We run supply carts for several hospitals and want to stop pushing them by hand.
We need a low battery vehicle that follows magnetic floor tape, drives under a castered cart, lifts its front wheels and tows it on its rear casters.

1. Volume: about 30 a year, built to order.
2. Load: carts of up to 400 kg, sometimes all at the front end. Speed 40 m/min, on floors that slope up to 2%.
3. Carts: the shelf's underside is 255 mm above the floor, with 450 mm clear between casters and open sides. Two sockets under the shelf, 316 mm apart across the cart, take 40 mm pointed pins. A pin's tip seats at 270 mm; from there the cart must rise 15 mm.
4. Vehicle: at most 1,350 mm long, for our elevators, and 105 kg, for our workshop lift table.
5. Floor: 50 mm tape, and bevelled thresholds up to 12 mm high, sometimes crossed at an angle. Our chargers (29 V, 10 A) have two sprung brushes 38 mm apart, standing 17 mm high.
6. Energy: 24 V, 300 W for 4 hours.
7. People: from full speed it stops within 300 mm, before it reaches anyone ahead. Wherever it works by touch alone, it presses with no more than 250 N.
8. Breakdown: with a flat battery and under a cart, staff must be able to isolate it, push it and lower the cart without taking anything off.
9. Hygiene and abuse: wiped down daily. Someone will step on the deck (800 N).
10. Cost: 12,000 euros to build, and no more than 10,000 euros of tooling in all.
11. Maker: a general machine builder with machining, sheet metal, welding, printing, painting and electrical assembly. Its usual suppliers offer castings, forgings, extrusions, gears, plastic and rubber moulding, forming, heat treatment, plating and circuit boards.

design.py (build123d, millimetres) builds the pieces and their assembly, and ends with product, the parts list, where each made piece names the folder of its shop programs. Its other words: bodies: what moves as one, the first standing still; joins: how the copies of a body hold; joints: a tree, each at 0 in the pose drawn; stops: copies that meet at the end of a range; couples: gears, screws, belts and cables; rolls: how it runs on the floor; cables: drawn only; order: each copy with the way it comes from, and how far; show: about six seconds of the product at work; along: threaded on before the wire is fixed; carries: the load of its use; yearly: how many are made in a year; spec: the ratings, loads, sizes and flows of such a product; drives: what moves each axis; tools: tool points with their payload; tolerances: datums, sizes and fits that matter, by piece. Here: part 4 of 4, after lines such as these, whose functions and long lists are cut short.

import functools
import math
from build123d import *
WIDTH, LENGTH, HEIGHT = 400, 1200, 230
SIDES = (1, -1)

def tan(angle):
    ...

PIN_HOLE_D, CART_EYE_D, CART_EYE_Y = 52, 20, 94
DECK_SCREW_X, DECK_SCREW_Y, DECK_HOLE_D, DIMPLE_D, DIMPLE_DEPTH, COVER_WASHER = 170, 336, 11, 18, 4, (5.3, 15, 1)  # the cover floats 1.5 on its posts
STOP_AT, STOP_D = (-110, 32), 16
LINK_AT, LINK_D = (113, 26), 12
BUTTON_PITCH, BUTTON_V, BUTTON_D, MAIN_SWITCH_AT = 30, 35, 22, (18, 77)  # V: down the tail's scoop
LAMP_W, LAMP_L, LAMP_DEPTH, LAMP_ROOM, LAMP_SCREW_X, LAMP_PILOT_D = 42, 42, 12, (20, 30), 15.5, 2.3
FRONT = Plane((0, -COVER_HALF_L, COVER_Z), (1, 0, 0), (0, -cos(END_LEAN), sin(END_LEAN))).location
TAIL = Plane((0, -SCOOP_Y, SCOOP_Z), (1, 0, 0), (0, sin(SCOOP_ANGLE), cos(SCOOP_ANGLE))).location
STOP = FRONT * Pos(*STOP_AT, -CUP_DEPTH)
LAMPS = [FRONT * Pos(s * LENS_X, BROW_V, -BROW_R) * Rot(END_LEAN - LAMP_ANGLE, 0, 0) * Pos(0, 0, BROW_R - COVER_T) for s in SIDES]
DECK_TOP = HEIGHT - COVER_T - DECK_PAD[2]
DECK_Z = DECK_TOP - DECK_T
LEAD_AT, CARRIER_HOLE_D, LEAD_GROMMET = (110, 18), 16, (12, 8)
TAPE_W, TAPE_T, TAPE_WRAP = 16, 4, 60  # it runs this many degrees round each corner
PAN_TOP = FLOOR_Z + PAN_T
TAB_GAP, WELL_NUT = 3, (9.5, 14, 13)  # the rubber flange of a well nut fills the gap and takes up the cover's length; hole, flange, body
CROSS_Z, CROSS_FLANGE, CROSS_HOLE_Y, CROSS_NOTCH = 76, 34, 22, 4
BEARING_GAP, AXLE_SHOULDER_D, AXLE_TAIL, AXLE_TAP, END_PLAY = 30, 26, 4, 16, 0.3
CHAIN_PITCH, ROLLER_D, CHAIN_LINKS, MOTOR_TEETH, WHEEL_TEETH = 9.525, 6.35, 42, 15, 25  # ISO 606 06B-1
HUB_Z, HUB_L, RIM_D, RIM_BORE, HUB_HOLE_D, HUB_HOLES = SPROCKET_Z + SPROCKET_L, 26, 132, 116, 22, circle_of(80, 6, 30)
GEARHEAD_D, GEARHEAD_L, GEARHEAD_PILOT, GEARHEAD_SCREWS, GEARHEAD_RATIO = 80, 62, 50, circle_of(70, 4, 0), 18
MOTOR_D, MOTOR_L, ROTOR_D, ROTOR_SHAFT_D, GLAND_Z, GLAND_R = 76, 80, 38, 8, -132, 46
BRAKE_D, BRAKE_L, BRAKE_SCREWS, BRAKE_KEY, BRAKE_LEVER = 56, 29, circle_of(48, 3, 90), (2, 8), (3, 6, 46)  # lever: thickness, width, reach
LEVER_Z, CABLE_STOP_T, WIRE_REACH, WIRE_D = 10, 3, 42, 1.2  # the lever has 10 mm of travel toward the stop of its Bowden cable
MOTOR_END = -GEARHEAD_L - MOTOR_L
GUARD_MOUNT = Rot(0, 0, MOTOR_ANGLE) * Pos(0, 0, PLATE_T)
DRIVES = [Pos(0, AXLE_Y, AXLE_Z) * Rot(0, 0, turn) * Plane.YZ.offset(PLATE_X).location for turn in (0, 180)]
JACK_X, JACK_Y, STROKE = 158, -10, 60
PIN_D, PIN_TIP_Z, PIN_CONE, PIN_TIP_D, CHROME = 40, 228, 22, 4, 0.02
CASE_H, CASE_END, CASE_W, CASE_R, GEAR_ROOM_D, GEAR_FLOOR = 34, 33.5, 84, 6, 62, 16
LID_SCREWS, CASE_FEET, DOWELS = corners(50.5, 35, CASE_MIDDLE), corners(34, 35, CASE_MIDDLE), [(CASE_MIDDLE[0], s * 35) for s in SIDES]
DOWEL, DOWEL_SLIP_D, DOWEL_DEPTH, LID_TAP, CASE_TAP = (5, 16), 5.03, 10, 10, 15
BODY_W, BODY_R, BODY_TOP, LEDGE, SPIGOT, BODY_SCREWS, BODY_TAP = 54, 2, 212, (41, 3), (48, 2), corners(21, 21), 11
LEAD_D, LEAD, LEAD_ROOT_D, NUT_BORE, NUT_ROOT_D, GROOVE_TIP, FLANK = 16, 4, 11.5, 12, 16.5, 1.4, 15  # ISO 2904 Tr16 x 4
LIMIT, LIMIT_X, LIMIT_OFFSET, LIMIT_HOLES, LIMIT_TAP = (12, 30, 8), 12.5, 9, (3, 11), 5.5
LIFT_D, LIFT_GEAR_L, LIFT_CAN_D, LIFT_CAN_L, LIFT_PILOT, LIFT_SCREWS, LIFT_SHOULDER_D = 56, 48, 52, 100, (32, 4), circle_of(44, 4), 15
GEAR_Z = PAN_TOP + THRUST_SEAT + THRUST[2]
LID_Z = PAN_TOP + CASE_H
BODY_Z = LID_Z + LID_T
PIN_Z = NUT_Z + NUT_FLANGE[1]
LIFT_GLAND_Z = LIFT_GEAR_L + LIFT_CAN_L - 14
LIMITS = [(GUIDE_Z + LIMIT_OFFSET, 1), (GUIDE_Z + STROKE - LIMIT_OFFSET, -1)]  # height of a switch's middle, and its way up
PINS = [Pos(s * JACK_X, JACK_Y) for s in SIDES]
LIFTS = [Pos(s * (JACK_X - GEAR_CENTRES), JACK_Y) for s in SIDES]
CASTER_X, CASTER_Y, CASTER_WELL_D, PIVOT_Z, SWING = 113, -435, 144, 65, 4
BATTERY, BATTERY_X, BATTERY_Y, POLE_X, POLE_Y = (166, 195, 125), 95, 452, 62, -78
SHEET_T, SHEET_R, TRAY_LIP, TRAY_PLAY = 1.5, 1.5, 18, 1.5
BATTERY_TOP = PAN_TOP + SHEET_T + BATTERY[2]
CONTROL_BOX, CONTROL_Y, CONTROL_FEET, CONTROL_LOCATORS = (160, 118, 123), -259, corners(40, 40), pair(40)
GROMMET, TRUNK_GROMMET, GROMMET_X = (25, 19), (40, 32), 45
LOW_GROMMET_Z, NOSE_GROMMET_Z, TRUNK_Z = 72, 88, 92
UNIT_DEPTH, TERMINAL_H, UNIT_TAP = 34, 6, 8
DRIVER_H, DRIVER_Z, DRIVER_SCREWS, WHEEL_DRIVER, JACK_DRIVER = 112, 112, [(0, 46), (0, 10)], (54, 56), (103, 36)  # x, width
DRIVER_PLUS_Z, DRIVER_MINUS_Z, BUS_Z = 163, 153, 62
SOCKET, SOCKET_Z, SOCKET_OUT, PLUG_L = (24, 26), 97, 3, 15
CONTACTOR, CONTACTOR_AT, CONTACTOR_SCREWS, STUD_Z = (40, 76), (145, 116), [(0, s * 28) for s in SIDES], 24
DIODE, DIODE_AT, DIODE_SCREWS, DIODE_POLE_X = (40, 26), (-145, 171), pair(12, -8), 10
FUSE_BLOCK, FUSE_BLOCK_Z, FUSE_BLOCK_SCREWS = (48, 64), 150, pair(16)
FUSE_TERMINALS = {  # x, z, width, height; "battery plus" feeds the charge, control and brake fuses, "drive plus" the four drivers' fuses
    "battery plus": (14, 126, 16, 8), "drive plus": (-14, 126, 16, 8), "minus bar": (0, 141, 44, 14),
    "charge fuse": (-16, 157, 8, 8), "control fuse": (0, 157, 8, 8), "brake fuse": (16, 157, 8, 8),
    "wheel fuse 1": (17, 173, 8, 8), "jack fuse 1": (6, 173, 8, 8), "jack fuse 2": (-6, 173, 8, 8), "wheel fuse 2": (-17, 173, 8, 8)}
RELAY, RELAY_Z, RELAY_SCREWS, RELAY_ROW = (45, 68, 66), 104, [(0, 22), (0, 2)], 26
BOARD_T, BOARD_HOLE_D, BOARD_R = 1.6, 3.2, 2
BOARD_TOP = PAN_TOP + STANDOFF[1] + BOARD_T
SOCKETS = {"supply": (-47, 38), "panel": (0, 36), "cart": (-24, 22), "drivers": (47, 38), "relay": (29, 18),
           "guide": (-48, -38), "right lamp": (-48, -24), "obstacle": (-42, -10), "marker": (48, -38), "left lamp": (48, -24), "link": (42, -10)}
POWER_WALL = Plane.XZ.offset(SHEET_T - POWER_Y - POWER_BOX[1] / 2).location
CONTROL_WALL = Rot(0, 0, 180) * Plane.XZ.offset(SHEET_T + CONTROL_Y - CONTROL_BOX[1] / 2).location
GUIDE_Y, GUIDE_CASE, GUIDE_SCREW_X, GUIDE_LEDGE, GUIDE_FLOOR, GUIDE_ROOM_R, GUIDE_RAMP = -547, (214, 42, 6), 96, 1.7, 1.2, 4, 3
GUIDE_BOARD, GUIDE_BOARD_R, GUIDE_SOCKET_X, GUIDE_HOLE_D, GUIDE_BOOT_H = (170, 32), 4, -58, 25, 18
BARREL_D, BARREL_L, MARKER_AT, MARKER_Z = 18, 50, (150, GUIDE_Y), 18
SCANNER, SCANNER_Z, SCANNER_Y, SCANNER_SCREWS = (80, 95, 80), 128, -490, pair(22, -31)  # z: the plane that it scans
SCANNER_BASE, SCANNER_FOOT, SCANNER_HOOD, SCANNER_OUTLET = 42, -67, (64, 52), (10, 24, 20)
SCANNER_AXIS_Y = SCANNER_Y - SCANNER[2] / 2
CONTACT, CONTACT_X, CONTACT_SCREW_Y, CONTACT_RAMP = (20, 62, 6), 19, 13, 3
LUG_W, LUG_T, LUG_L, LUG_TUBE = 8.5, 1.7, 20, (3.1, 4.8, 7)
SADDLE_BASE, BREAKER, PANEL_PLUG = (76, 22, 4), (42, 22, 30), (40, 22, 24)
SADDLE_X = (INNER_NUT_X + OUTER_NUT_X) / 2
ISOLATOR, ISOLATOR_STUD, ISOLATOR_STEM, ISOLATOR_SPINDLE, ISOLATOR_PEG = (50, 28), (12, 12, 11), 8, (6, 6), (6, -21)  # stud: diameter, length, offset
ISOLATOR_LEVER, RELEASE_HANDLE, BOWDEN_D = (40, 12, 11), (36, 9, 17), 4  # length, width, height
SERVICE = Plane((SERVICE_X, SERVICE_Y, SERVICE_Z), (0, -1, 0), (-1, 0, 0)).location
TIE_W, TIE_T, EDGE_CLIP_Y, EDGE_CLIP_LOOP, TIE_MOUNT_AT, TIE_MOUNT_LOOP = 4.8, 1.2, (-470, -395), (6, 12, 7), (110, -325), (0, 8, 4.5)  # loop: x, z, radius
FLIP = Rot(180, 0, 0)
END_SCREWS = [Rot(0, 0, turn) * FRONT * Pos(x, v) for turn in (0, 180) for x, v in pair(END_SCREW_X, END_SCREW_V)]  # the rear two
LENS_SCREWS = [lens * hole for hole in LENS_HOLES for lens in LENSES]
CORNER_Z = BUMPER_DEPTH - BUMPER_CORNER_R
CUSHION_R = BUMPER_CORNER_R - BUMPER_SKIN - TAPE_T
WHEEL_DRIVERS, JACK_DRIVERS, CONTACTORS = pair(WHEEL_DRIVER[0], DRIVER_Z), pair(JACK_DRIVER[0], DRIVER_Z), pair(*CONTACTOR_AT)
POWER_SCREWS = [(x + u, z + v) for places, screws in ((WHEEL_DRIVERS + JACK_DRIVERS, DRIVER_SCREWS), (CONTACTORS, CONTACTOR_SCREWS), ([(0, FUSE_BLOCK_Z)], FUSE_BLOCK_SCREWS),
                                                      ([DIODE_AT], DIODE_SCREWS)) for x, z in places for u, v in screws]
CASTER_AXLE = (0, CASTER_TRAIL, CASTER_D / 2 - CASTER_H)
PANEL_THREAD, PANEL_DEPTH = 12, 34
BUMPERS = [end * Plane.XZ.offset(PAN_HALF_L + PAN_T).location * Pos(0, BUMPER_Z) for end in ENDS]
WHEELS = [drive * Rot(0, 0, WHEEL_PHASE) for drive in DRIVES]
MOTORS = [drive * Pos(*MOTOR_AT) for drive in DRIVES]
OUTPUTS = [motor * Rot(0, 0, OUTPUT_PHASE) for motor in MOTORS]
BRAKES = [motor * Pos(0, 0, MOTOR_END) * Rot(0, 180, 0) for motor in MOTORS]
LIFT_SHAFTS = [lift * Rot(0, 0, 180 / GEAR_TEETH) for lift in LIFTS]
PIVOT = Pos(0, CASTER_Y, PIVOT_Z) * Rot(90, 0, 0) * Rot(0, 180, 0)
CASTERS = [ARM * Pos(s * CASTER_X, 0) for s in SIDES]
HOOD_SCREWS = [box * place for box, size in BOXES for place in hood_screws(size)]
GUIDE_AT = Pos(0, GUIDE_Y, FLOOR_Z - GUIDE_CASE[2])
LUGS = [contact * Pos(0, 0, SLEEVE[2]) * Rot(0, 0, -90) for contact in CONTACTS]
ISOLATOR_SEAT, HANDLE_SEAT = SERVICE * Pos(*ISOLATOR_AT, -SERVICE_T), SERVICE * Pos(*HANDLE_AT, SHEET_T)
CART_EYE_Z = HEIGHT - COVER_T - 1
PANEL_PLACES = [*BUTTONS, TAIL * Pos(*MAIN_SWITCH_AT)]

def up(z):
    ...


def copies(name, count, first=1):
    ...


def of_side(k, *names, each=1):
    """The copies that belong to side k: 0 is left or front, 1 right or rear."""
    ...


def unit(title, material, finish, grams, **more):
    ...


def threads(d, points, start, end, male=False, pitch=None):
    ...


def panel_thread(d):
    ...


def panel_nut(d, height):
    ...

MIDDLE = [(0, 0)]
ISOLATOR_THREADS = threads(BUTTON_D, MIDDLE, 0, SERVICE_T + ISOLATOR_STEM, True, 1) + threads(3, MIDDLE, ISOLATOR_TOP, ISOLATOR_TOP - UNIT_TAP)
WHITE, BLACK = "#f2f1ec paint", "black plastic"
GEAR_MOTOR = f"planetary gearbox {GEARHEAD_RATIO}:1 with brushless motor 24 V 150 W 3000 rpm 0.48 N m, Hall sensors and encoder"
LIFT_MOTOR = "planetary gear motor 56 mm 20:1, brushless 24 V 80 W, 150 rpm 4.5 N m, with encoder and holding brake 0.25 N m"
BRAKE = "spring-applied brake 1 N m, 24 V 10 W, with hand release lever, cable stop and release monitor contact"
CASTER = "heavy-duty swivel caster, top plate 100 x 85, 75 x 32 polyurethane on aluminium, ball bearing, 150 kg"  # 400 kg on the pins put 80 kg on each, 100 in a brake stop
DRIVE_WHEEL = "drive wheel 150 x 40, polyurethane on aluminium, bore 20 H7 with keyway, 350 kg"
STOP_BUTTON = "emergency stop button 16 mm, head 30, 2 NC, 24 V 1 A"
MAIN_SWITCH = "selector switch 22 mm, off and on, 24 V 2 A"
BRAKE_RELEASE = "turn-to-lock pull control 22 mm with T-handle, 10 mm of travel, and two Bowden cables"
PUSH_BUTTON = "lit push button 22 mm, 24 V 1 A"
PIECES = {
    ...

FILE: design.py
    "Terminal spring washer": unit("spring lock washer M5, DIN 127 B, 5.1 x 9.2 x 1.2", "spring steel", "zinc steel", 0.4),
    "Charge lug": unit("bare ring terminal 4 mm2, M5", "copper", "tin", 1.5),
    "Wall nut": unit("rubber well nut M5 with brass insert, for a 9.5 mm hole, flange 14 x 3", "rubber", "black rubber", 3, flexible=True, threads=threads(5, MIDDLE, 6 - WELL_NUT[2], -WELL_NUT[2])),
    "Locating pin": unit("slotted spring pin ISO 8752 6 x 10, heavy duty", "spring steel", "blackened steel", 1.4),
    "Cable boot": unit("rubber sleeve grommet for a 25 mm hole, 4 mm panel, 5 mm cable", "rubber", "black rubber", 4, flexible=True),
    "Sound membrane": unit("self-adhesive acoustic vent 25 mm, water-repellent polyester", "PET", "black plastic", 0.1),
    "Guide screw with thread lock": unit("shoulder screw ISO 7379 6 x 10, M5", "steel", "blackened steel", 6, threads=threads(5, MIDDLE, -9.5, 0, True)),
    "Rubber buffer": unit("rubber buffer 20 x 15, stud M6 x 18", "rubber", "black rubber", 13, threads=threads(6, MIDDLE, -18, 0, True)),
    "Grommet": unit("rubber grommet for a 25 mm hole, 25 x 19, 1.5 mm panel", "rubber", "black rubber", 2.4, flexible=True),
    "Trunk grommet": unit("rubber grommet for a 40 mm hole, 40 x 32, 1.5 mm panel", "rubber", "black rubber", 4.6, flexible=True),
    "Bumper grommet": unit("rubber grommet for a 12 mm hole, 12 x 8, 4 mm panel", "rubber", "black rubber", 0.9, flexible=True),
    "Trunk clip": unit("cushioned clamp DIN 3016-1 30 x 15, M6", "zinc steel", "zinc steel", 21),
    "Edge clip": unit("edge clip for 3 to 6 mm sheet, with cable tie 4.8", "PA6", BLACK, 2),
    "Tie mount": unit("self-adhesive tie mount 19 x 19, with cable tie 4.8", "PA6", BLACK, 1.5),
    "Battery pad": unit("self-adhesive sponge rubber strip 18 x 8, 96 long", "foam", "black rubber", 4),
    "Wheel hub": unit(DRIVE_WHEEL, "aluminium", "aluminium", 900),
    "Tyre": unit(DRIVE_WHEEL, "polyurethane", "#c9772b plastic", 190),
    "Chain": unit(f"roller chain 06B-1, simplex, {CHAIN_LINKS} pitches", "steel", "blackened steel", 165),
    "Wheel sprocket": unit(f"sprocket 06B-1, {WHEEL_TEETH} teeth, bore 20 with keyway", "steel C45", "blackened steel", 500),
    "Motor sprocket": unit(f"sprocket 06B-1, {MOTOR_TEETH} teeth, bore 15 with keyway", "steel C45", "blackened steel", 165),
    "Drive gearhead": unit(GEAR_MOTOR, "steel", "aluminium", 1500, threads=threads(6, GEARHEAD_SCREWS, 0, -12)),
    "Drive shaft": unit(GEAR_MOTOR, "steel", "steel", 180, threads=threads(5, MIDDLE, HUB_Z - 0.5, HUB_Z - 12.5)),
    "Drive motor": unit(GEAR_MOTOR, "aluminium", "black paint", 1200, threads=threads(3, [(-x, y) for x, y in BRAKE_SCREWS], MOTOR_END, MOTOR_END + 9)),
    "Drive rotor": unit(GEAR_MOTOR, "steel", "steel", 450),
    "Brake coil": unit(BRAKE, "steel", "zinc steel", 380),
    "Brake disc": unit(BRAKE, "steel", "dark grey", 40),
    "Jack motor": unit(LIFT_MOTOR, "steel", "zinc steel", 1600, threads=threads(5, LIFT_SCREWS, 0, 11)),
    "Jack motor shaft": unit(LIFT_MOTOR, "steel", "steel", 55, threads=threads(4, MIDDLE, GEAR_Z + END_PLAY - BODY_Z, GEAR_Z + END_PLAY + 10 - BODY_Z)),
    "Caster plate": unit(CASTER, "zinc steel", "zinc steel", 295),
    "Caster fork": unit(CASTER, "zinc steel", "zinc steel", 330),
    "Caster wheel": unit(CASTER, "polyurethane", "grey plastic", 240),

    "Battery": unit("lithium iron phosphate battery 12.8 V 50 Ah with protection board and thermistor, 166 x 195 x 125, M5 terminals", "ABS", "dark grey plastic", 5600),
    "Main breaker": unit("circuit breaker 40 A, 48 V DC", "PA6", BLACK, 90),
    "Battery isolator": unit("battery isolator switch 22 mm, off and on, 48 V 100 A, M6 studs", "PA6", BLACK, 110, threads=ISOLATOR_THREADS),
    "Isolator lever": unit("isolator lever 40 mm for a 6 mm square spindle", "PA6", "#d8232a plastic", 5),
    "Fuse block": unit("blade fuse block 24 V with two feeds and a minus bar: fuses 2 x 20 A, 2 x 7.5 A; 15 A, 2 x 3 A", "PA6", BLACK, 160, threads=threads(4, FUSE_BLOCK_SCREWS, 0, UNIT_TAP)),
    "Charge diode": unit("ideal diode module 60 V 20 A", "aluminium", "black paint", 60, threads=threads(4, DIODE_SCREWS, 0, UNIT_TAP)),
    "Contactor": unit("DC contactor 24 V 50 A with mirror contact, coil 24 V 4 W with suppressor", "PA6", BLACK, 250, threads=threads(4, CONTACTOR_SCREWS, 0, UNIT_TAP)),
    "Safety relay": unit("configurable safety relay 24 V, 20 inputs of 5 mA, six two-channel outputs 2 A, contactor feedback", "PA6", "yellow plastic", 240, threads=threads(4, RELAY_SCREWS, 0, UNIT_TAP)),
    "Wheel driver": unit("brushless motor driver 24 V, 10 A rated, 20 A peak, separate logic supply 24 V 2 W, RS-485, inrush limiter, safe torque off and safe speed monitor", "aluminium", "black paint", 320, threads=threads(4, DRIVER_SCREWS, 0, UNIT_TAP)),
    "Jack driver": unit("brushless motor driver 24 V, 5 A rated, 10 A peak, separate logic supply 24 V 2 W, RS-485, inrush limiter, brake output, encoder and limit inputs", "aluminium", "black paint", 200, threads=threads(4, DRIVER_SCREWS, 0, UNIT_TAP)),
    "Motor plug": unit("keyed hybrid plug, 3 x 23 A and 12 signal pins", "PA6", "light grey plastic", 18),
    "Panel connector": unit("keyed connector 16 pins, 24 V 3 A, on a screw base", "PA6", "light grey plastic", 30),
    "Obstacle sensor": unit("safety laser scanner 24 V 6 W, 80 x 80 x 95, protective field to 5 m, two OSSD outputs, paired inputs that select the field", "PC", BLACK, 800,
                            threads=threads(5, SCANNER_SCREWS, 0, UNIT_TAP)),
    "Marker sensor": unit("magnetic marker sensor M18 x 1, 24 V PNP", "brass", "nickel", 45, threads=threads(BARREL_D, MIDDLE, 0, 6 - BARREL_L, True, 1)),
    "Cart sensor": unit("diffuse photo sensor M18 x 1, 24 V PNP, 100 mm range", "PC", "dark grey plastic", 25, threads=threads(BARREL_D, MIDDLE, 0, 6 - BARREL_L, True, 1)),
    "Sensor nut": panel_nut(BARREL_D, 4),
    "Limit switch": unit("inductive proximity switch 12 x 30 x 8, 24 V PNP", "PC", "yellow plastic", 12),
    "Bumper switch": unit("bendable pressure-sensitive tape switch 400 x 16 x 4, closes at 3 N, four-wire, 24 V", "PVC", "yellow plastic", 35),
    "Optical link": unit("infrared data transceiver M12 x 1, 24 V, RS-485", "PC", BLACK, 15, threads=panel_thread(LINK_D)),
    "Optical link nut": panel_nut(LINK_D, 4),
    "Emergency stop button body": unit(STOP_BUTTON, "PA6", "light grey plastic", 18, threads=panel_thread(STOP_D)),
    "Emergency stop button head": unit(STOP_BUTTON, "PA6", "#d8232a plastic", 7),
    "Emergency stop button nut": panel_nut(STOP_D, 4),
    "Push button body": unit(PUSH_BUTTON, "PA6", BLACK, 22, threads=panel_thread(BUTTON_D)),
    "Red button": unit(PUSH_BUTTON, "PC", "#b3222a plastic", 2),
    "Green button": unit(PUSH_BUTTON, "PC", "#3fa535 plastic", 2),
    "Yellow button": unit(PUSH_BUTTON, "PC", "#d9c22b plastic", 2),
    "Main switch body": unit(MAIN_SWITCH, "PA6", BLACK, 24, threads=panel_thread(BUTTON_D)),
    "Main switch knob": unit(MAIN_SWITCH, "PA6", BLACK, 3),
    "Brake release body": unit(BRAKE_RELEASE, "zinc", "nickel", 70, threads=panel_thread(BUTTON_D)),
    "Brake release handle": unit(BRAKE_RELEASE, "PA6", "yellow plastic", 4),
    "Panel nut": panel_nut(BUTTON_D, 3),
}

SIDE_NAMES = ("left", "right")
WHEEL_SPEED = 510  # degrees a second at 40 m/min
BODIES, JOINTS, STOPS, COUPLES, MOTOR_DRIVES = {"frame": []}, [], [], [], []


def moving(name, on, members, place, kind="hinge", **more):
    """A body and its joint, which runs along the z axis of that place."""
    BODIES[name] = members
    JOINTS.append({"name": name, "type": kind, "on": on, "moves": name, "at": xyz(place.position), "axis": way(place), **more})


def xyz(vector):
    return [round(v, 4) + 0.0 for v in vector]


def way(place, direction=(0, 0, 1)):
    return xyz((place * Pos(*direction)).position - place.position)


moving("swing arm", "frame", ["Swing arm-1", "Pivot block-1", *copies("Pivot bush", 2), *copies("Arm screw", 4), *copies("Caster plate", 2),
                              *copies("Caster bolt", 8), *copies("Caster nut", 8)], PIVOT, range=[-SWING, SWING], holds_by="load")  # nothing holds it: the floor under both casters sets its angle
for k, (s, side) in enumerate(zip(SIDES, SIDE_NAMES)):
    n, across = k + 1, Rot(0, 90 - 90 * s, 0)
    moving(f"{side} wheel", "frame", of_side(k, "Axle", "Shaft circlip", "Axle spacer", "Wheel key", "Wheel sprocket", "Wheel hub", "Tyre", "Wheel washer", "Wheel screw with thread lock")
           + of_side(k, "Axle bearing inner ring", each=2), DRIVES[k] * across)
    moving(f"{side} motor sprocket", "frame", of_side(k, "Drive shaft", "Sprocket key", "Motor sprocket", "Sprocket washer", "Sprocket screw with thread lock"), MOTORS[k] * across)
    moving(f"{side} rotor", "frame", of_side(k, "Drive rotor", "Brake key", "Brake disc"), MOTORS[k] * across)
    moving(f"{side} jack", "frame", of_side(k, "Jack pin", "Lead nut", "Guide screw with thread lock") + of_side(k, "Nut screw with thread lock", each=4), PINS[k] * up(PIN_Z), "slide", range=[0, STROKE])
    moving(f"{side} lead screw", "frame", of_side(k, "Lead screw", "Neck bearing inner ring", "Thrust bearing washer", "Gear key", "Jack gear"), PINS[k] * up(LID_Z))
    moving(f"{side} jack pinion", "frame", of_side(k, "Jack motor shaft", "Gear washer", "Gear screw with thread lock") + of_side(k + 2, "Gear key", "Jack gear"), LIFTS[k] * up(LID_Z))
    moving(f"{side} caster swivel", "swing arm", of_side(k, "Caster fork"), CASTERS[k])
    moving(f"{side} caster wheel", f"{side} caster swivel", of_side(k, "Caster wheel"), CASTERS[k] * Pos(*CASTER_AXLE) * Rot(0, 90, 0))
    STOPS += [{"joint": f"{side} jack", "at": end, "between": of_side(k, "Lead nut", stop)} for end, stop in ((0, "Neck bearing inner ring"), (STROKE, "Jack body"))]
    STOPS += [{"joint": "swing arm", "at": s * SWING, "between": ["Swing arm-1", f"Rubber buffer-{n}"]}]
    COUPLES += [
        {"follows": f"{side} motor sprocket", "drive": f"{side} wheel", "between": of_side(k, "Motor sprocket", "Wheel sprocket"), "belt": f"Chain-{n}", "ratio": WHEEL_TEETH / MOTOR_TEETH},
        {"follows": f"{side} rotor", "drive": f"{side} motor sprocket", "ratio": GEARHEAD_RATIO, "between": of_side(k, "Drive rotor", "Drive shaft"), "unit": True},
        {"follows": f"{side} lead screw", "drive": f"{side} jack", "ratio": -360 / LEAD, "between": of_side(k, "Lead screw", "Lead nut")},
        {"follows": f"{side} jack pinion", "drive": f"{side} lead screw", "ratio": -1, "between": [f"Jack gear-{n + 2}", f"Jack gear-{n}"]}]
    MOTOR_DRIVES += [
        {"joint": f"{side} wheel", "by": of_side(k, "Drive motor", "Drive rotor"), "rated": 12, "peak": 24, "speed": WHEEL_SPEED, "brake": True},
        {"joint": f"{side} jack", "by": of_side(k, "Jack motor", "Jack motor shaft"), "rated": 2400, "peak": 3600, "speed": 10, "brake": True}]


def joined(how, first, *others):
    return [[first, other, how] for other in others]


# Bought bushes, dowels and clinch nuts are sold oversize for their holes, and drawn at the hole's size
JOINS = [
    *joined("weld", "Frame pan-1", *copies("End wall", 2), *copies("Cross member", 3), "Jack beam-1", "Nose beam-1", *copies("Battery tray", 2), *copies("Skirt guide", 4)),
    *joined("weld", "Nose beam-1", "End wall-1", "Cross member-1"),
    *joined("press", "Cross member-1", *copies("Frame nut", 6)),
    *joined("press", "Cross member-3", *copies("Frame nut", 6, 7)),
    *joined("press", "Jack beam-1", *copies("Frame nut", 7, 13)),
    *joined("press", "Cross member-2", *copies("Frame nut", 2, 20)),
    *joined("press", "Nose beam-1", *copies("Locating pin", 4, 11)),
    *joined("clamp", "Nose beam-1", *copies("Edge clip", 4)),
    *joined("press", "Frame pan-1", *copies("Frame nut", 2, 22), *copies("Floor nut", 4), *copies("Locating pin", 10)),
    *joined("snap", "Frame pan-1", "Cable boot-1"),
    *joined("glue", "Frame pan-1", "Sound membrane-1"),
    *joined("glue", "Guide sensor case-1", "Guide sensor board-1"),
    *joined("press", "Power box-1", *copies("Box nut", 4), *copies("Hood nut", 2)),
    *joined("press", "Control box-1", *copies("Box nut", 4, 5), *copies("Hood nut", 2, 3), *copies("Standoff", 4)),
    *joined("snap", "Power box-1", *copies("Grommet", 3), "Trunk grommet-1"),
    *joined("snap", "Control box-1", *copies("Grommet", 5, 4)),
    *joined("press", "Sensor stand-1", *copies("Stand nut", 2)),
    *joined("press", "Pivot block-1", *copies("Pivot bush", 2)),
    *joined("glue", "Battery clamp-1", *copies("Battery pad", 2)),
    *joined("glue", "Cover-1", "Scanner shroud-1", *copies("Indicator lens", 2), *copies("Lamp holder", 2), "Stop button cup-1", "Deck pad-1"),
    *joined("glue", "Deck plate-1", "Deck pad-1", *copies("Tie mount", 2)),
]
for k in (0, 1):
    n = k + 1
    JOINS += [
        *joined("glue", f"Bumper carrier-{n}", f"Bumper-{n}", f"Bumper cushion-{n}"),
        *joined("glue", f"Bumper cushion-{n}", f"Bumper switch-{n}"),
        *joined("press", f"Bumper carrier-{n}", *of_side(k, "Bumper stud", each=4)),
        *joined("snap", f"End wall-{n}", f"Bumper grommet-{n}"),
        *joined("snap", f"End wall-{n}", *of_side(k, "Wall nut", each=2)),
        *joined("press", f"Axle-{n}", *of_side(k, "Axle bearing inner ring", each=2)),
        *joined("snap", f"Axle-{n}", f"Shaft circlip-{n}"),
        *joined("snap", f"Bearing housing-{n}", f"Bore circlip-{n}"),
        *joined("press", f"Lead screw-{n}", f"Neck bearing inner ring-{n}"),
        *joined("press", f"Jack case-{n}", f"Foot bush-{n}", *of_side(k, "Dowel", each=2)),
        *joined("press", f"Jack body-{n}", f"Pin bush-{n}"),
        *joined("snap", f"Wheel driver-{n}", f"Motor plug-{n}"),
        *joined("snap", f"Jack driver-{n}", f"Motor plug-{n + 2}")]

# Order of assembly

ABOVE, BELOW, AHEAD, BEHIND = [0, 0, 1], [0, 0, -1], [0, -1, 0], [0, 1, 0]


def put(members, direction=None, travel=40, **more):
    members = [members] if isinstance(members, str) else members
    return {"put": members, **({"from": direction, "travel": travel} if direction else {}), **more}


def group(name, steps, direction=None, travel=250, **more):
    return [{"group": name, "steps": steps}, put("@" + name, direction, travel, **more)]


def drive_steps(k):
    n, out, inward = k + 1, way(DRIVES[k]), way(DRIVES[k] * FLIP)
    rings = [[f"Axle bearing {ring} ring-{2 * k + j}" for ring in ("inner", "outer")] for j in (1, 2)]
    return [
        put(f"Drive plate-{n}"),
        *group(f"bearing unit {n}", [
            put(f"Bearing housing-{n}"),
            *group(f"axle {n}", [put(f"Axle-{n}"), put(rings[0], out, 80), put(rings[1], inward), put(f"Shaft circlip-{n}", inward)], inward, 130),
            put(f"Bore circlip-{n}", inward)], inward, 100),
        put(of_side(k, "Housing screw", each=4), inward),
        *group(f"gear motor {n}", [
            put(of_side(k, "Drive gearhead", "Drive shaft", "Drive motor", "Drive rotor")),
            put(f"Brake key-{n}", way(MOTORS[k], (1, 0, 0))),
            put(of_side(k, "Brake disc", "Brake coil"), inward),
            put(of_side(k, "Brake screw", each=3), inward)], inward, 60),
        put(of_side(k, "Gearhead washer", each=3), out),
        put(of_side(k, "Gearhead screw with thread lock", each=3), out),
        put(f"Axle spacer-{n}", out, 70),
        put(f"Wheel key-{n}", way(WHEELS[k], (1, 0, 0)), 15),
        put(f"Sprocket key-{n}", way(OUTPUTS[k], (1, 0, 0)), 15),
        put(of_side(k, "Wheel sprocket", "Motor sprocket"), out, 70),
        put(f"Sprocket washer-{n}", out),
        put(f"Sprocket screw with thread lock-{n}", out),
        put(f"Chain-{n}", in_place="opened"),
        put(of_side(k, "Wheel hub", "Tyre"), out, 60),  # in service: screw out by a ring spanner inside the rail, bearing unit drawn 30 inward, wheel tipped outward and lifted out
        put(f"Wheel washer-{n}", out),
        put(f"Wheel screw with thread lock-{n}", out),
        put(f"Chain guard-{n}", way(DRIVES[k] * GUARD_MOUNT, (1, 0, 0)), 240),
        put(of_side(k, "Guard screw with thread lock", each=2), out)]


def jack_steps(k):
    n = k + 1
    return [
        put(f"Jack lid-{n}"),
        *group(f"lead screw {n}", [put(f"Lead screw-{n}"), put(of_side(k, "Neck bearing inner ring", "Neck bearing outer ring"), ABOVE, 130)], BELOW, 130),
        *group(f"pin {n}", [put(f"Jack pin-{n}"), put(f"Lead nut-{n}", BELOW), put(of_side(k, "Nut screw with thread lock", each=4), BELOW)], ABOVE, 100, lead=LEAD, at=xyz(PINS[k].position)),
        *group(f"jack body {n}", [put(f"Jack body-{n}"), put(f"Pin bush-{n}", ABOVE, 80)], ABOVE, 170),
        put(f"Guide screw with thread lock-{n}", AHEAD),
        put(of_side(k, "Jack motor", "Jack motor shaft"), ABOVE),
        put(of_side(k, "Jack screw", each=8), BELOW),
        put(f"Gear key-{n}", [1, 0, 0], 10),
        put(f"Gear key-{n + 2}", way(LIFT_SHAFTS[k], (1, 0, 0)), 10),
        put(f"Jack gear-{n}", BELOW, 50),
        put(f"Jack gear-{n + 2}", BELOW),
        put(f"Gear washer-{n}", BELOW),
        put(f"Gear screw with thread lock-{n}", BELOW),
        *group(f"jack case {n}", [put(f"Jack case-{n}"), put([f"Foot bush-{n}", *of_side(k, "Dowel", each=2)], ABOVE),
                                  put(of_side(k, "Thrust bearing race", "Thrust bearing washer"), ABOVE)], BELOW, 50),
        put(of_side(k, "Lid screw", each=4), ABOVE),
        put(f"Wiper ring-{n}", ABOVE),
        put(f"Wiper collar-{n}", ABOVE),
        put(of_side(k, "Collar screw with thread lock", each=4), ABOVE),
        put(of_side(k, "Limit switch", each=2), AHEAD),
        put(of_side(k, "Limit switch screw", each=4), AHEAD)]


def box_steps(k, chassis):
    """The nuts of the power box (0) or the control box (1)."""
    return [put(chassis), put(of_side(k, "Box nut", each=4), ABOVE), put(of_side(k, "Hood nut", each=2), way(HOOD_SCREWS[2 * k] * FLIP), 10)]


def one_by_one(name, places):
    return [put(copy, way(place), 30) for copy, place in zip(copies(name, len(places)), places)]


NOSE_OUT, NOSE_IN, TAIL_OUT, TAIL_IN = way(FRONT), way(FRONT * FLIP), way(TAIL), way(TAIL * FLIP)
FLANK_OUT, FLANK_IN = way(SERVICE), way(SERVICE * FLIP)
ORDER = [
    put("Frame pan-1"),
    put(copies("Frame nut", 2, 22), BELOW),
    put(copies("Floor nut", 4), ABOVE),
    *group("jack beam", [put("Jack beam-1"), put(copies("Frame nut", 7, 13), BELOW, 60)], ABOVE, 80),
    *group("middle member", [put("Cross member-2"), put(copies("Frame nut", 2, 20), BELOW, 60)], ABOVE, 80),
    *group("front member", [put("Cross member-1"), put(copies("Frame nut", 6), BELOW, 60)], ABOVE, 80),
    *group("rear member", [put("Cross member-3"), put(copies("Frame nut", 6, 7), BELOW, 60)], ABOVE, 80),
    put(["Nose beam-1", *copies("Battery tray", 2), *copies("Skirt guide", 4)], ABOVE, 80),
    put("End wall-1", AHEAD),
    put("End wall-2", BEHIND),
    *one_by_one("Wall nut", END_SCREWS),
    put([*copies("Locating pin", 14), "Cable boot-1"], ABOVE),
    put("Sound membrane-1", BELOW),
    put(copies("Cover post", 8) + copies("Clamp post", 2), ABOVE),
    put(copies("Rubber buffer", 2) + copies("Edge clip", 4), ABOVE),
    *[step for k, place in enumerate(BUMPERS) for step in (
        put(f"Bumper grommet-{k + 1}", way(place * FLIP), 10),
        *group(f"bumper {k + 1}", [put(f"Bumper carrier-{k + 1}"), put(of_side(k, "Bumper stud", each=4), way(place)),
                                   *[put(f"{name}-{k + 1}", way(place)) for name in ("Bumper cushion", "Bumper switch", "Bumper")]], way(place), 40),
        put(of_side(k, "Bumper nut", each=4), way(place * FLIP), 15))],
    *group("charge contacts", [
        put("Charge block-1"), put(copies("Charge contact", 2), BELOW), put(copies("Contact screw with thread lock", 4), ABOVE),
        *[put(copies(name, 2), ABOVE) for name in ("Terminal sleeve", "Charge lug", "Terminal washer", "Terminal spring washer", "Terminal screw")]], BELOW, 40),
    put(copies("Charge block screw", 2), BELOW),
    *group("drive module", [
        *drive_steps(0), put(copies("Tie bar", 2), [-1, 0, 0]), put(copies("Tie screw", 2), [1, 0, 0]),
        *group("right drive", drive_steps(1), [-1, 0, 0]), put(copies("Tie screw", 2, 3), [-1, 0, 0])], ABOVE),
    put(copies("Drive foot screw with thread lock", 8), BELOW),
    *[step for k in (0, 1) for step in group(f"jack {k + 1}", jack_steps(k), ABOVE)],
    put(copies("Jack foot screw with thread lock", 8), BELOW),
    *group("front axle", [
        put("Swing arm-1"),
        *[put(of_side(k, "Caster plate", "Caster fork", "Caster wheel"), BELOW) for k in (0, 1)],
        put(copies("Caster bolt", 8), ABOVE),
        *[put(copies("Caster nut", 8)[k::2], path=[[0, 0, -14], [0, s * 60, 0]]) for k, s in enumerate(SIDES)],
        *group("pivot block", [put("Pivot block-1"), put("Pivot bush-1", BEHIND), put("Pivot bush-2", AHEAD)], BELOW, 40),
        put(copies("Arm screw", 4), ABOVE),
        put("Pivot bracket-1", BELOW, 70),
        put("Pivot pin-1", BEHIND, 120),
        put("Keeper plate-1", path=[[0, 0, 5], [0, 30, 0]]),
        put(copies("Keeper screw with thread lock", 2), BEHIND)], ABOVE),
    put(copies("Bracket screw with thread lock", 4), BELOW),
    *group("guide sensor", [put("Guide sensor case-1"), put("Guide sensor board-1", ABOVE), put("Guide sensor gasket-1", ABOVE)], BELOW, 40),
    put(copies("Guide case screw", 2), BELOW),
    put("Marker sensor-1", ABOVE, 100),
    put("Sensor nut-1", BELOW),
    put("Sensor nut-2", ABOVE, 60),
    *group("obstacle sensor", [put("Sensor stand-1"), put(copies("Stand nut", 2), ABOVE), put("Obstacle sensor-1", AHEAD), put(copies("Sensor screw with nylon lock patch", 2), BEHIND)], ABOVE),
    put(copies("Stand screw with thread lock", 2), BELOW),
    put("Trunk clip-1", ABOVE, 150),
    put("Clip screw with thread lock-1", ABOVE),
    *group("cart sensor", [put("Sensor bridge-1"), put("Cart sensor-1", ABOVE, 60), put("Sensor nut-3", BELOW), put("Sensor nut-4", ABOVE)], ABOVE),
    put(copies("Bridge screw with thread lock", 2), ABOVE),
    *group("service well", [
        put("Service bracket-1"),
        put("Service well-1", FLANK_OUT),
        put("Battery isolator-1", FLANK_IN),
        put("Panel nut-5", FLANK_OUT),
        put("Isolator lever-1", FLANK_OUT),
        put("Lever screw-1", FLANK_OUT),
        put(["Brake release body-1", "Brake release handle-1"], FLANK_OUT, 70),
        put("Panel nut-6", FLANK_IN)], ABOVE, 150),
    put(copies("Service screw with thread lock", 2), ABOVE),
    *group("power box", [
        *box_steps(0, "Power box-1"),
        put(copies("Grommet", 3), AHEAD, 10),
        put("Trunk grommet-1", AHEAD, 10),
        put([*copies("Wheel driver", 2), *copies("Jack driver", 2), *copies("Contactor", 2), "Fuse block-1", "Charge diode-1"], path=[[0, -10, 0], [0, 0, 150]]),
        put(copies("Unit screw", len(POWER_SCREWS)), BEHIND),
        put("Power hood-1", ABOVE, 170),
        put(copies("Hood screw with nylon lock patch", 2), BEHIND)], ABOVE),
    put(copies("Motor plug", 4), BEHIND, 12),
    *group("control box", [
        *box_steps(1, "Control box-1"),
        put(copies("Standoff", 4), BELOW),
        put(copies("Grommet", 5, 4), BEHIND, 10),
        put("Controller board-1", ABOVE, 120),
        put(copies("Board screw", 4), ABOVE),
        put("Safety relay-1", ABOVE, 100),
        put(copies("Unit screw", 2, len(POWER_SCREWS) + 1), AHEAD),
        put("Control hood-1", ABOVE, 130),
        put(copies("Hood screw with nylon lock patch", 2, 3), AHEAD)], ABOVE),
    put(copies("Box screw with thread lock", 8), BELOW),
    put(["Main breaker-1", *copies("Panel connector", 2)], ABOVE, 150),
    put(copies("Saddle screw with thread lock", 6), ABOVE),
    put(copies("Battery", 2), ABOVE, 150),
    *group("battery clamp", [put("Battery clamp-1"), put(copies("Battery pad", 2), BELOW)], ABOVE, 40),
    put(copies("Clamp screw with thread lock", 2), ABOVE),
    *group("cover", [
        put("Cover-1"),
        put("Scanner shroud-1", BEHIND),
        put("Stop button cup-1", NOSE_IN),
        put("Deck pad-1", BELOW, 150),
        put("Deck plate-1", BELOW, 150),
        put(copies("Tie mount", 2), BELOW),
        put(copies("Indicator lens", 2), way(LAMPS[0])),
        *one_by_one("Lens screw", LENS_SCREWS),
        *one_by_one("Lens nut", [place * FLIP for place in LENS_SCREWS]),
        *[step for k in (0, 1) for step in group(f"lamp {k + 1}", [
            put(f"Lamp holder-{k + 1}"), put(f"Lamp board-{k + 1}", way(LAMPS[k] * FLIP)), put(of_side(k, "Lamp screw", each=2), way(LAMPS[k] * FLIP))], way(LAMPS[k] * FLIP), 40)],
        put(["Emergency stop button body-1", "Emergency stop button head-1"], NOSE_OUT, 60),
        put("Optical link-1", NOSE_OUT),
        put(["Emergency stop button nut-1", "Optical link nut-1"], NOSE_IN),
        *[put([f"Push button body-{k + 1}", f"{colour} button-1"], TAIL_OUT) for k, colour in enumerate(("Red", "Green", "Yellow"))],
        put(["Main switch body-1", "Main switch knob-1"], TAIL_OUT),
        put(copies("Panel nut", 4), TAIL_IN)], ABOVE, 150),
    put(copies("Cover washer", 4), ABOVE),
    *one_by_one("End washer", END_SCREWS),
    put(copies("Deck screw with nylon lock patch", 4), ABOVE),
    *one_by_one("End screw with nylon lock patch", END_SCREWS),
]

# Harness

BEND, BOWDEN_BEND = 3.5, 10  # radius of a bend, in cable diameters
RED, DARK, GREY, ORANGE = "red rubber", "black rubber", "grey plastic", "orange rubber"

def cable(d, finish, *route, bend=BEND):
    """Straight runs from corner to corner, each corner rounded."""
    points = [Vector(p) for p in route]
    runs = [(b - a).normalized() for a, b in zip(points, points[1:])]
    through = [(points[0], runs[0])]
    for corner, before, after in zip(points[1:], runs, runs[1:]):
        back = bend * d * tan(before.get_angle(after) / 2)
        through += [(corner - before * back, before), (corner + after * back, after)]
    through.append((points[-1], runs[-1]))
    kept = [through[0]] + [b for a, b in zip(through, through[1:]) if (b[0] - a[0]).length > 0.3]
    return {"d": d, "finish": finish, "through": [["frame", xyz(p), xyz(direction)] for p, direction in kept]}


FACE_Y = POWER_WALL.position.Y - UNIT_DEPTH - TERMINAL_H  # the terminals in the power box
PLUG_Y = POWER_WALL.position.Y + SHEET_T + SOCKET_OUT + PLUG_L
RELAY_Y = CONTROL_WALL.position.Y + RELAY[2] + TERMINAL_H
POLE = (BATTERY_Y + POLE_Y - 4.5, BATTERY_TOP + 6)
HIGH_STUDS, LOW_STUDS = ([(x, z + s * STUD_Z) for x, z in CONTACTORS] for s in SIDES)
CATHODE, ANODE = ((DIODE_AT[0] + s * DIODE_POLE_X, DIODE_AT[1]) for s in SIDES)
LUG_ENDS = [(lug * Pos(LUG_L - LUG_W / 2, 0, LUG_TUBE[1] / 2)).position for lug in LUGS]
FEED_STUD, LOAD_STUD = ((ISOLATOR_SEAT * Pos(0, s * ISOLATOR_STUD[2], -ISOLATOR[1] - ISOLATOR_STUD[1])).position for s in SIDES)
BOWDEN_OUTLETS = [(HANDLE_SEAT * Pos(s * BOWDEN_D, BOWDEN_D, -PANEL_DEPTH)).position for s in SIDES]
SCANNER_LEADS = (-(SCANNER[0] + SCANNER_OUTLET[0]) / 2, SCANNER_AXIS_Y)
LOOP_Z = PAN_TOP + CONTROL_BOX[2] + 5
GLAND_AT = [(motor * Pos(0, -GLAND_R, GLAND_Z)).position for motor in MOTORS]
COIL_AT = [(brake * Pos(0, -BRAKE_D / 2, 17)).position for brake in BRAKES]
NOSE_LANES = {"outer low": (GROMMET_X + 4, NOSE_GROMMET_Z - 4), "outer high": (GROMMET_X + 4, NOSE_GROMMET_Z + 4),
              "inner low": (GROMMET_X - 4, NOSE_GROMMET_Z - 4), "inner high": (GROMMET_X - 4, NOSE_GROMMET_Z + 4), "middle": (GROMMET_X, NOSE_GROMMET_Z),
              "bottom": (GROMMET_X, NOSE_GROMMET_Z - 7)}


def terminal(name, across=0, rise=0):
    """A point on one of the fuse block's terminals."""
    x, z = FUSE_TERMINALS[name][:2]
    return x + across, z + rise


def onto(point, depth):
    """From that far in front of the power box's units onto a terminal."""
    return [(point[0], FACE_Y - depth, point[1]), (point[0], FACE_Y, point[1])]


def front_loop(start, end, depth):
    """From one terminal of the power box to another, in front of the units."""
    return onto(start, depth)[::-1] + onto(end, depth)


def to_grommet(start, way_out, depth):
    """From a terminal of the power box to its place in a low grommet."""
    return [*onto(start, depth)[::-1], onto(way_out, depth)[0]]


def to_socket(name, z):
    x, y = SOCKETS[name]
    return [(x, CONTROL_Y + y, z), (x, CONTROL_Y + y, BOARD_TOP)]


def lane(name, s, *ys):
    x, z = NOSE_LANES[name]
    return [(s * x, y, z) for y in ys]


def behind(place, depth, run):
    return [(place * Pos(0, 0, -z)).position for z in (depth, depth + run)]


def from_nose_plug(name, s, y):
    return [(s * PANEL_PLUG[0] / 2, y, NOSE_LANES[name][1]), *lane(name, s, y)]


def from_tape(bumper, inward):
    """From a tape switch, over its cushion and that far in through the grommet."""
    (x, y), z = LEAD_AT, CORNER_Z + CUSHION_R + TAPE_T / 2
    return [(bumper * Pos(*point)).position for point in ((x - 40, TAPE_W / 2, z), (x - 26, y, z), (x, y, z), (x, y, -inward))]


def from_scanner(name, z):
    """From the scanner's outlet, past its side, and in a lane through both edge clips."""
    return [(*SCANNER_LEADS, z), (SCANNER_LEADS[0], SCANNER_Y - 10, z), *lane(name, -1, SCANNER_Y + 10, EDGE_CLIP_Y[1] + 10)]


def on_wire(brake, z):
    """A point on the line of a brake's release wire."""
    return (brake * Pos(0, WIRE_REACH, z)).position


def nose_loop(s, outward, rear, pin):
    """Along the deck plate to its tie mount, then a service loop that lies on the control hood and lets the cover lift by 200."""
    x, high, low = s * (TIE_MOUNT_AT[0] + outward), DECK_Z - TIE_MOUNT_LOOP[1], LOOP_Z
    return [(x, -480, 176), (x, -350, high), (x, -305, high), (x, rear, low), (s * pin, rear, low), (s * pin, -DECK_SCREW_Y, low), (s * pin, -DECK_SCREW_Y, CROSS_Z + PANEL_PLUG[2])]


def tail_loop(place, rear, pin):
    """From a button or the main switch, in a service loop over the batteries."""
    start = (place * Pos(0, BUTTON_D / 2 - 1.5, 4 - PANEL_DEPTH)).position
    return [start, (1.2 * start.X, start.Y + 16, start.Z - 3), (1.2 * start.X, rear, 173), (pin, rear, 173), (pin, DECK_SCREW_Y, 173), (pin, DECK_SCREW_Y, CROSS_Z + PANEL_PLUG[2])]


def to_upper_row(name, s, x, rise):
    """From a lane out of the nose, round the safety relay, to its upper row of terminals."""
    z, y = RELAY_Z + RELAY_ROW + rise, RELAY_Y + 17
    return [*lane(name, s, -308), (s * 30, -292, z - 32), (s * 48, y, z), (s * x, y, z), (s * x, RELAY_Y, z)]


def to_lower_row(way_in, x, rise):
    """From a place in a low grommet to the safety relay's lower row of terminals."""
    z = RELAY_Z - RELAY_ROW + rise
    return [(way_in[0], -212, way_in[1]), (x, RELAY_Y + 14, z), (x, RELAY_Y, z)]


# Battery rail, 24 V (25.6), 40 A: two batteries in series, 1280 Wh, through the main breaker and the isolator in the right flank to the fuse block's "battery plus".
#   Towing takes about 155 W. The isolator cuts every rail from the battery, with the cover on and under a cart.
# Drive rail, 24 V, 32 A peak: from "battery plus" through both contactors in series to "drive plus", which feeds the four drivers' fuses.
#   Each wheel motor (8 A rated, 16 A peak), its Hall sensors and encoder: wheel driver, 20 A fuse, by motor cable.
#   Each jack motor (4.3 A rated, 6.5 A peak), its encoder, brake and two limit switches: jack driver, 7.5 A fuse, by motor cable and two switch leads.
#   The switches sense the guide screw's head across 1.5 mm; the driver counts on from them and halts 1 mm short of each stop.
#   The jacks run in step by their encoders, and both halt if they part by 1 mm or only one takes load.
# Brake rail, 24 V, 3 A fuse: to the safety relay, whose outputs feed both wheel brakes (0.4 A each) and both contactor coils, each by its own lead.
#   The handle in the right flank draws both brakes' levers by Bowden cables and locks by a quarter turn: the vehicle can be pushed with no battery.
#   Each brake's monitor contact comes back in its lead, and the relay gives no torque while a brake is held open by hand.
# Stop chain: stop button, both bumper switches, the scanner's OSSD pair and the controller's run pulse (a high-side output) are inputs of the safety relay.
#   Any of them takes the wheel drivers' torque off, cuts the brakes' supply and drops both contactors, whose mirror contacts it reads before it restarts.
#   The brakes hold back 800 N, 1.6 m/s2 laden. From 40 m/min, with 0.125 s of delay, the vehicle stops in 220 mm; the scanner's long field reaches 600 ahead.
# Creep: backward and under a cart, the controller asks for it by two high-side outputs that always differ. The relay first sets the wheel drivers' speed
#   monitors to 4 m/min and, once they report it, selects the scanner's short field by its paired inputs; in all other states the long field is on.
# Charge rail, 29 V, 10 A: from the floor contacts by sleeve and lug through the charge diode and a 15 A fuse. The contacts stay dead, and a flat battery needs no controller.
# Control rail, 24 V, 3 A fuse: the controller board, which makes 5 V and feeds safety relay, lamps, buttons and sensors, each by its own cable.
#   Drivers, guide sensor and optical link share its RS-485 bus; the scanner's warning fields, marker and cart sensors and the buttons have 24 V inputs.
#   The drivers' four-core bus cable carries their logic supply (0.33 A): speed monitors, encoders and limit switches stay live while the contactors are open,
#   so the relay can select the short field and restart under a cart. Motors and jack brakes draw only on the drive rail.
#   Each pin-out has a plug of its own: JST VH for the supply, PH for the guide sensor's 5 V, XH with its own pin count for the rest.
# All that the cover carries unplugs at two panel connectors, under the nose and under the tail.
CABLES = [
    # Battery rail
    cable(5, RED, *[(s * (BATTERY_X - POLE_X), POLE[0] - out, POLE[1]) for s, out in ((1, 0), (1, 19), (-1, 19), (-1, 0))]),
    cable(5, RED, (BATTERY_X + POLE_X, *POLE), (BATTERY_X + POLE_X, DECK_SCREW_Y, POLE[1]), (SADDLE_X + 14, DECK_SCREW_Y, POLE[1]), (SADDLE_X + 14, DECK_SCREW_Y, CROSS_Z + BREAKER[2] + 6)),
    cable(5, RED, (SADDLE_X - BREAKER[0] / 2, DECK_SCREW_Y, 91), (-45, DECK_SCREW_Y, 91), (-45, 300, 98), (-45, 270, 98), (-80, 235, 112), (-80, 175, 112),
          (-80, FEED_STUD.Y, FEED_STUD.Z), FEED_STUD),
    cable(5, RED, LOAD_STUD, (-92, LOAD_STUD.Y, LOAD_STUD.Z), (-92, 152, 70), (18, 152, 70), (18, 118, 91), (11.5, 92, 91), (11.5, FACE_Y - 20, 91), *onto(terminal("battery plus", -2.5, 1), 20)),
    cable(5, DARK, (-BATTERY_X - POLE_X, *POLE), (-BATTERY_X - POLE_X, 350, POLE[1]), (-50, 350, 135), (-6, 340, 100), (-6, FACE_Y - 20, 100), *onto(terminal("minus bar", -6, -4), 20)),
    # Charge rail
    cable(4, DARK, LUG_ENDS[0], *[(CONTACT_X, 164, z) for z in (LUG_ENDS[0].Z, 100)], (6, 134, 100), (6, FACE_Y - 15, 100), *onto(terminal("minus bar", 6, -4), 15)),
    cable(4, RED, LUG_ENDS[1], *[(-CONTACT_X, 164, z) for z in (LUG_ENDS[1].Z, 93)], (-11, 130, 91), (-11, FACE_Y - 29, 91), *onto(ANODE, 29)),
    cable(4, RED, *front_loop(CATHODE, terminal("charge fuse"), 29)),
    # Drive rail
    cable(5, RED, *front_loop(terminal("battery plus", 4), LOW_STUDS[0], 19)),
    cable(5, RED, *front_loop(*HIGH_STUDS, 36)),
    cable(5, RED, *front_loop(LOW_STUDS[1], terminal("drive plus"), 19)),
    *[cable(3.2, finish, *front_loop(start, (s * driver[0], z), depth))
      for k, s in enumerate(SIDES) for kind, driver, across, depth in (("wheel", WHEEL_DRIVER, 19, 12), ("jack", JACK_DRIVER, 11, 20))
      for finish, start, z in ((RED, terminal(f"{kind} fuse {k + 1}"), DRIVER_PLUS_Z), (DARK, terminal("minus bar", s * across, 4), DRIVER_MINUS_Z))],
    # Control rail and brake rail, each a pair
    *[cable(2.5, finish, *to_grommet(start, (x, 68), 24), (x, CONTROL_Y + SOCKETS["supply"][1], 68), (x, CONTROL_Y + SOCKETS["supply"][1], BOARD_TOP))
      for finish, start, x in ((RED, terminal("control fuse"), -45.5), (DARK, terminal("minus bar", -16, -4), -48.5))],
    *[cable(2.5, finish, *to_grommet(start, way_out, 24), *to_lower_row(way_out, x, -5))
      for finish, start, way_out, x in ((RED, terminal("brake fuse"), (42.5, 71), 19), (DARK, terminal("minus bar", 14, -4), (39, 70), 15))],
    # From the safety relay: each contactor's coil and mirror contact, each wheel driver's torque off and speed monitor, each brake
    *[cable(3.5, GREY, (x, FACE_Y + TERMINAL_H, z), (x, FACE_Y - 26, z), (s * 42, FACE_Y - 29, 77), *to_lower_row((s * 42, 77), s * 11, 5)) for s, (x, z) in zip(SIDES, CONTACTORS)],
    *[cable(3.5, GREY, (s * 58, FACE_Y, BUS_Z), (s * 58, FACE_Y - 8, BUS_Z), (s * 51, FACE_Y - 33, 73), *to_lower_row((s * 51, 73), s * 19, 1)) for s in SIDES],
    *[cable(3.5, DARK, coil, (coil.X, coil.Y, 86), (-s * 10, coil.Y - 20, 86), (-s * 10, -115, 86), (-s * 6.5, -172, 71.5), *to_lower_row((-s * 6.5, 71.5), -s * 9, -4))
      for s, coil in zip(SIDES, COIL_AT)],
    # Bus with the drivers' logic supply, motors, switches and sensors
    *[cable(4, GREY, *front_loop((a, BUS_Z), (b, BUS_Z), 15)) for a, b in ((70, 102), (34, -34), (-70, -102))],
    cable(4, GREY, (47, FACE_Y, BUS_Z), (47, FACE_Y - 10, BUS_Z), (47, -175, 68), *to_socket("drivers", 68)),
    cable(4, GREY, (0, RELAY_Y, RELAY_Z + 21), (0, RELAY_Y + 24, RELAY_Z + 21), (29, RELAY_Y + 18, 105), *to_socket("relay", 95)),
    *[cable(7, ORANGE, gland, (gland.X, gland.Y, 94), (gland.X, 20, 94), (-s * 51, -40, 94), (-s * 51, PLUG_Y, 94)) for s, gland in zip(SIDES, GLAND_AT)],
    *[cable(6, DARK, *[(lift.position.X, y, z) for y, z in ((JACK_Y - LIFT_D / 2, BODY_Z + LIFT_GLAND_Z), (-60, BODY_Z + LIFT_GLAND_Z), (-60, 102), (PLUG_Y, 102))]) for lift in LIFTS],
    *[cable(3, GREY, (s * (JACK_X - LIMIT_X), JACK_Y - BODY_W / 2 - LIMIT[2], z - 9 * up_way), (s * (JACK_X - LIMIT_X), -58, z - 9 * up_way), (s * 110, -69, pin), (s * 110, PLUG_Y, pin))
      for s in SIDES for (z, up_way), pin in zip(LIMITS, (89, 97))],
    cable(7, GREY, (-SADDLE_X, DECK_SCREW_Y - PANEL_PLUG[1] / 2, 88), (-SADDLE_X, 300, 88), (-4.5, 300, 83.5), (-4.5, -115, 83.5), (0, -172, 68), *to_socket("panel", 68)),
    *[cable(3.5, GREY, *tail_loop(place, 480 + 8 * k, -SADDLE_X + 13.5 - 9 * k)) for k, place in enumerate(sorted(PANEL_PLACES, key=lambda p: p.position.X))],
    cable(4, GREY, (0, CART_EYE_Y, CART_EYE_Z - BARREL_L), (0, CART_EYE_Y, TRUNK_Z), (0, -115, TRUNK_Z), (-3, -172, 77), (-3, -208, 77), *to_socket("cart", 77)),
    cable(3.5, DARK, *from_tape(BUMPERS[1], 20), (-9.7, 556, 75), (-9.7, 380, 83.5), (4.5, 350, 83.5), (4.5, -115, 83.5), (4.5, -172, 76), (4.5, -215, 76), (2, -230, 76), (2, RELAY_Y, 76)),
    cable(3.5, DARK, *from_tape(BUMPERS[0], 50), (43.5, -526, 75), (43.5, -500, 78), *lane("inner low", 1, -480), *to_upper_row("inner low", 1, 8, -3)),
    cable(4, DARK, *behind(STOP, PANEL_DEPTH, 14), *nose_loop(-1, -2.2, -208, 14)),
    cable(4, GREY, *behind(FRONT * Pos(*LINK_AT), PANEL_DEPTH, 17), *nose_loop(1, -2.2, -208, 14)),
    *[cable(3.5, GREY, *behind(place, LAMP_DEPTH + BOARD_T, 28), *nose_loop(s, 2.2, -200, 5)) for s, place in zip(SIDES, LAMPS)],
    cable(4, DARK, *from_nose_plug("inner high", 1, -334), *to_upper_row("inner high", 1, 14, 4)),
    cable(4, GREY, *from_nose_plug("middle", 1, -329), *to_socket("link", NOSE_GROMMET_Z)),
    *[cable(3.5, GREY, *[(s * x, -341, 98) for x in (PANEL_PLUG[0] / 2, NOSE_LANES["outer high"][0])], *lane("outer high", s, -322), *to_socket(f"{side} lamp", NOSE_GROMMET_Z + 4))
      for s, side in zip(SIDES, SIDE_NAMES)],
    cable(5, GREY, (GUIDE_AT * Pos(GUIDE_SOCKET_X, 0, GUIDE_LEDGE + BOARD_T)).position, (GUIDE_SOCKET_X, GUIDE_Y, 84), *lane("outer low", -1, -505), *to_socket("guide", NOSE_GROMMET_Z - 4)),
    cable(4, GREY, (*MARKER_AT, MARKER_Z + BARREL_L), (*MARKER_AT, 84), *lane("outer low", 1, -540), *to_socket("marker", NOSE_GROMMET_Z - 4)),
    # The scanner: its supply and warning outputs at the controller, its OSSD pair to the safety relay, its field inputs from the safety relay
    cable(5, GREY, *from_scanner("middle", 95), *lane("middle", -1, -308), *to_socket("obstacle", NOSE_GROMMET_Z)),
    cable(4, DARK, *from_scanner("bottom", 81), *lane("inner low", -1, -360), *to_upper_row("inner low", -1, 8, -3)),
    cable(3, GREY, *from_scanner("inner low", 88), *lane("inner high", -1, -360), *to_upper_row("inner high", -1, 14, 4)),
    # Brake release: the left sheath bears on its stop and the wire draws the lever; the right sheath pushes its lever, with the wire hooked in the stop
    cable(BOWDEN_D, DARK, BOWDEN_OUTLETS[0], BOWDEN_OUTLETS[0] + (13, 0, 0), on_wire(BRAKES[0], BRAKE_L + 13), on_wire(BRAKES[0], BRAKE_L), bend=BOWDEN_BEND),
    cable(BOWDEN_D, DARK, BOWDEN_OUTLETS[1], BOWDEN_OUTLETS[1] + (20, 0, 0), on_wire(BRAKES[1], -20), on_wire(BRAKES[1], LEVER_Z), bend=BOWDEN_BEND),
    *[cable(WIRE_D, "steel", on_wire(brake, LEVER_Z), on_wire(brake, BRAKE_L)) for brake in BRAKES],
]


def doweled(z, diameter):
    """A face at that height as datum, and the two dowel holes in it."""
    return {"general": "ISO 2768-mK", "datums": [[*CASE_FEET[0], z], [*DOWELS[0], z]],
            "features": [{"at": [x, y, z], "d": diameter, "size": "H7", "position": 0.02} for x, y in DOWELS]}


# The pins lift only the cart's front wheels, by 15 mm; its rear casters stay on the floor and take its pitch, as a semi-trailer's wheels do.
# Half of a 400 kg cart then rests on the pins and puts 1900 N on the drive wheels, whose grip (1100 N) is more than the brakes' 800 N and the drives' 640 N.
# Jacks, casters and frame are sized for all 400 kg on the pins, for a cart that is loaded at its front end.
LOAD_KG, TOW_NEWTONS = 400, 800
product = {
    "name": "Low-profile cart towing AGV",
    "yearly": 30,
    "pieces": PIECES,
    "bodies": BODIES,
    "joins": JOINS,
    "joints": JOINTS,
    "stops": STOPS,
    "couples": COUPLES,
    "drives": MOTOR_DRIVES,
    "tools": [{"on": f"Jack pin-{k + 1}", "at": [s * JACK_X, JACK_Y, PIN_TIP_Z], "payload_kg": LOAD_KG / 2} for k, s in enumerate(SIDES)],
    "rolls": {"along": AHEAD, "wheels": [[f"{side} {joint}", f"{piece}-{k + 1}"] for joint, piece in (("wheel", "Tyre"), ("caster wheel", "Caster wheel")) for k, side in enumerate(SIDE_NAMES)]},
    "cables": CABLES,
    "order": ORDER,
    "show": [
        {"move": {"roll": 400}, "seconds": 1.5},
        {"move": {"left jack": STROKE, "right jack": STROKE}, "seconds": 1.5},
        {"light": True, "move": {"roll": 1000}, "seconds": 2},
        {"move": {"left jack": 0, "right jack": 0}, "seconds": 1.5}],
    "tolerances": {"Jack case": doweled(CASE_H, DOWEL[0]), "Jack lid": doweled(0, DOWEL_SLIP_D)},
    "carries": [{"on": copies("Jack pin", 2), "newtons": LOAD_KG * 9.81}],
    "spec": {"size": [LENGTH, WIDTH, HEIGHT], "grams": 92000,
             "volts": 24, "watts": 300, "run_hours": 4,
             "loads": [{"on": "Deck plate-1", "newtons": 800, "way": BELOW, "at": [0, -210, DECK_TOP]},  # a person's foot
                       *[{"on": f"Jack pin-{k + 1}", "newtons": TOW_NEWTONS / 2, "way": AHEAD, "at": [s * JACK_X, JACK_Y, PIN_TIP_Z - PIN_CONE]} for k, s in enumerate(SIDES)]]},  # the cart, in a brake stop
}
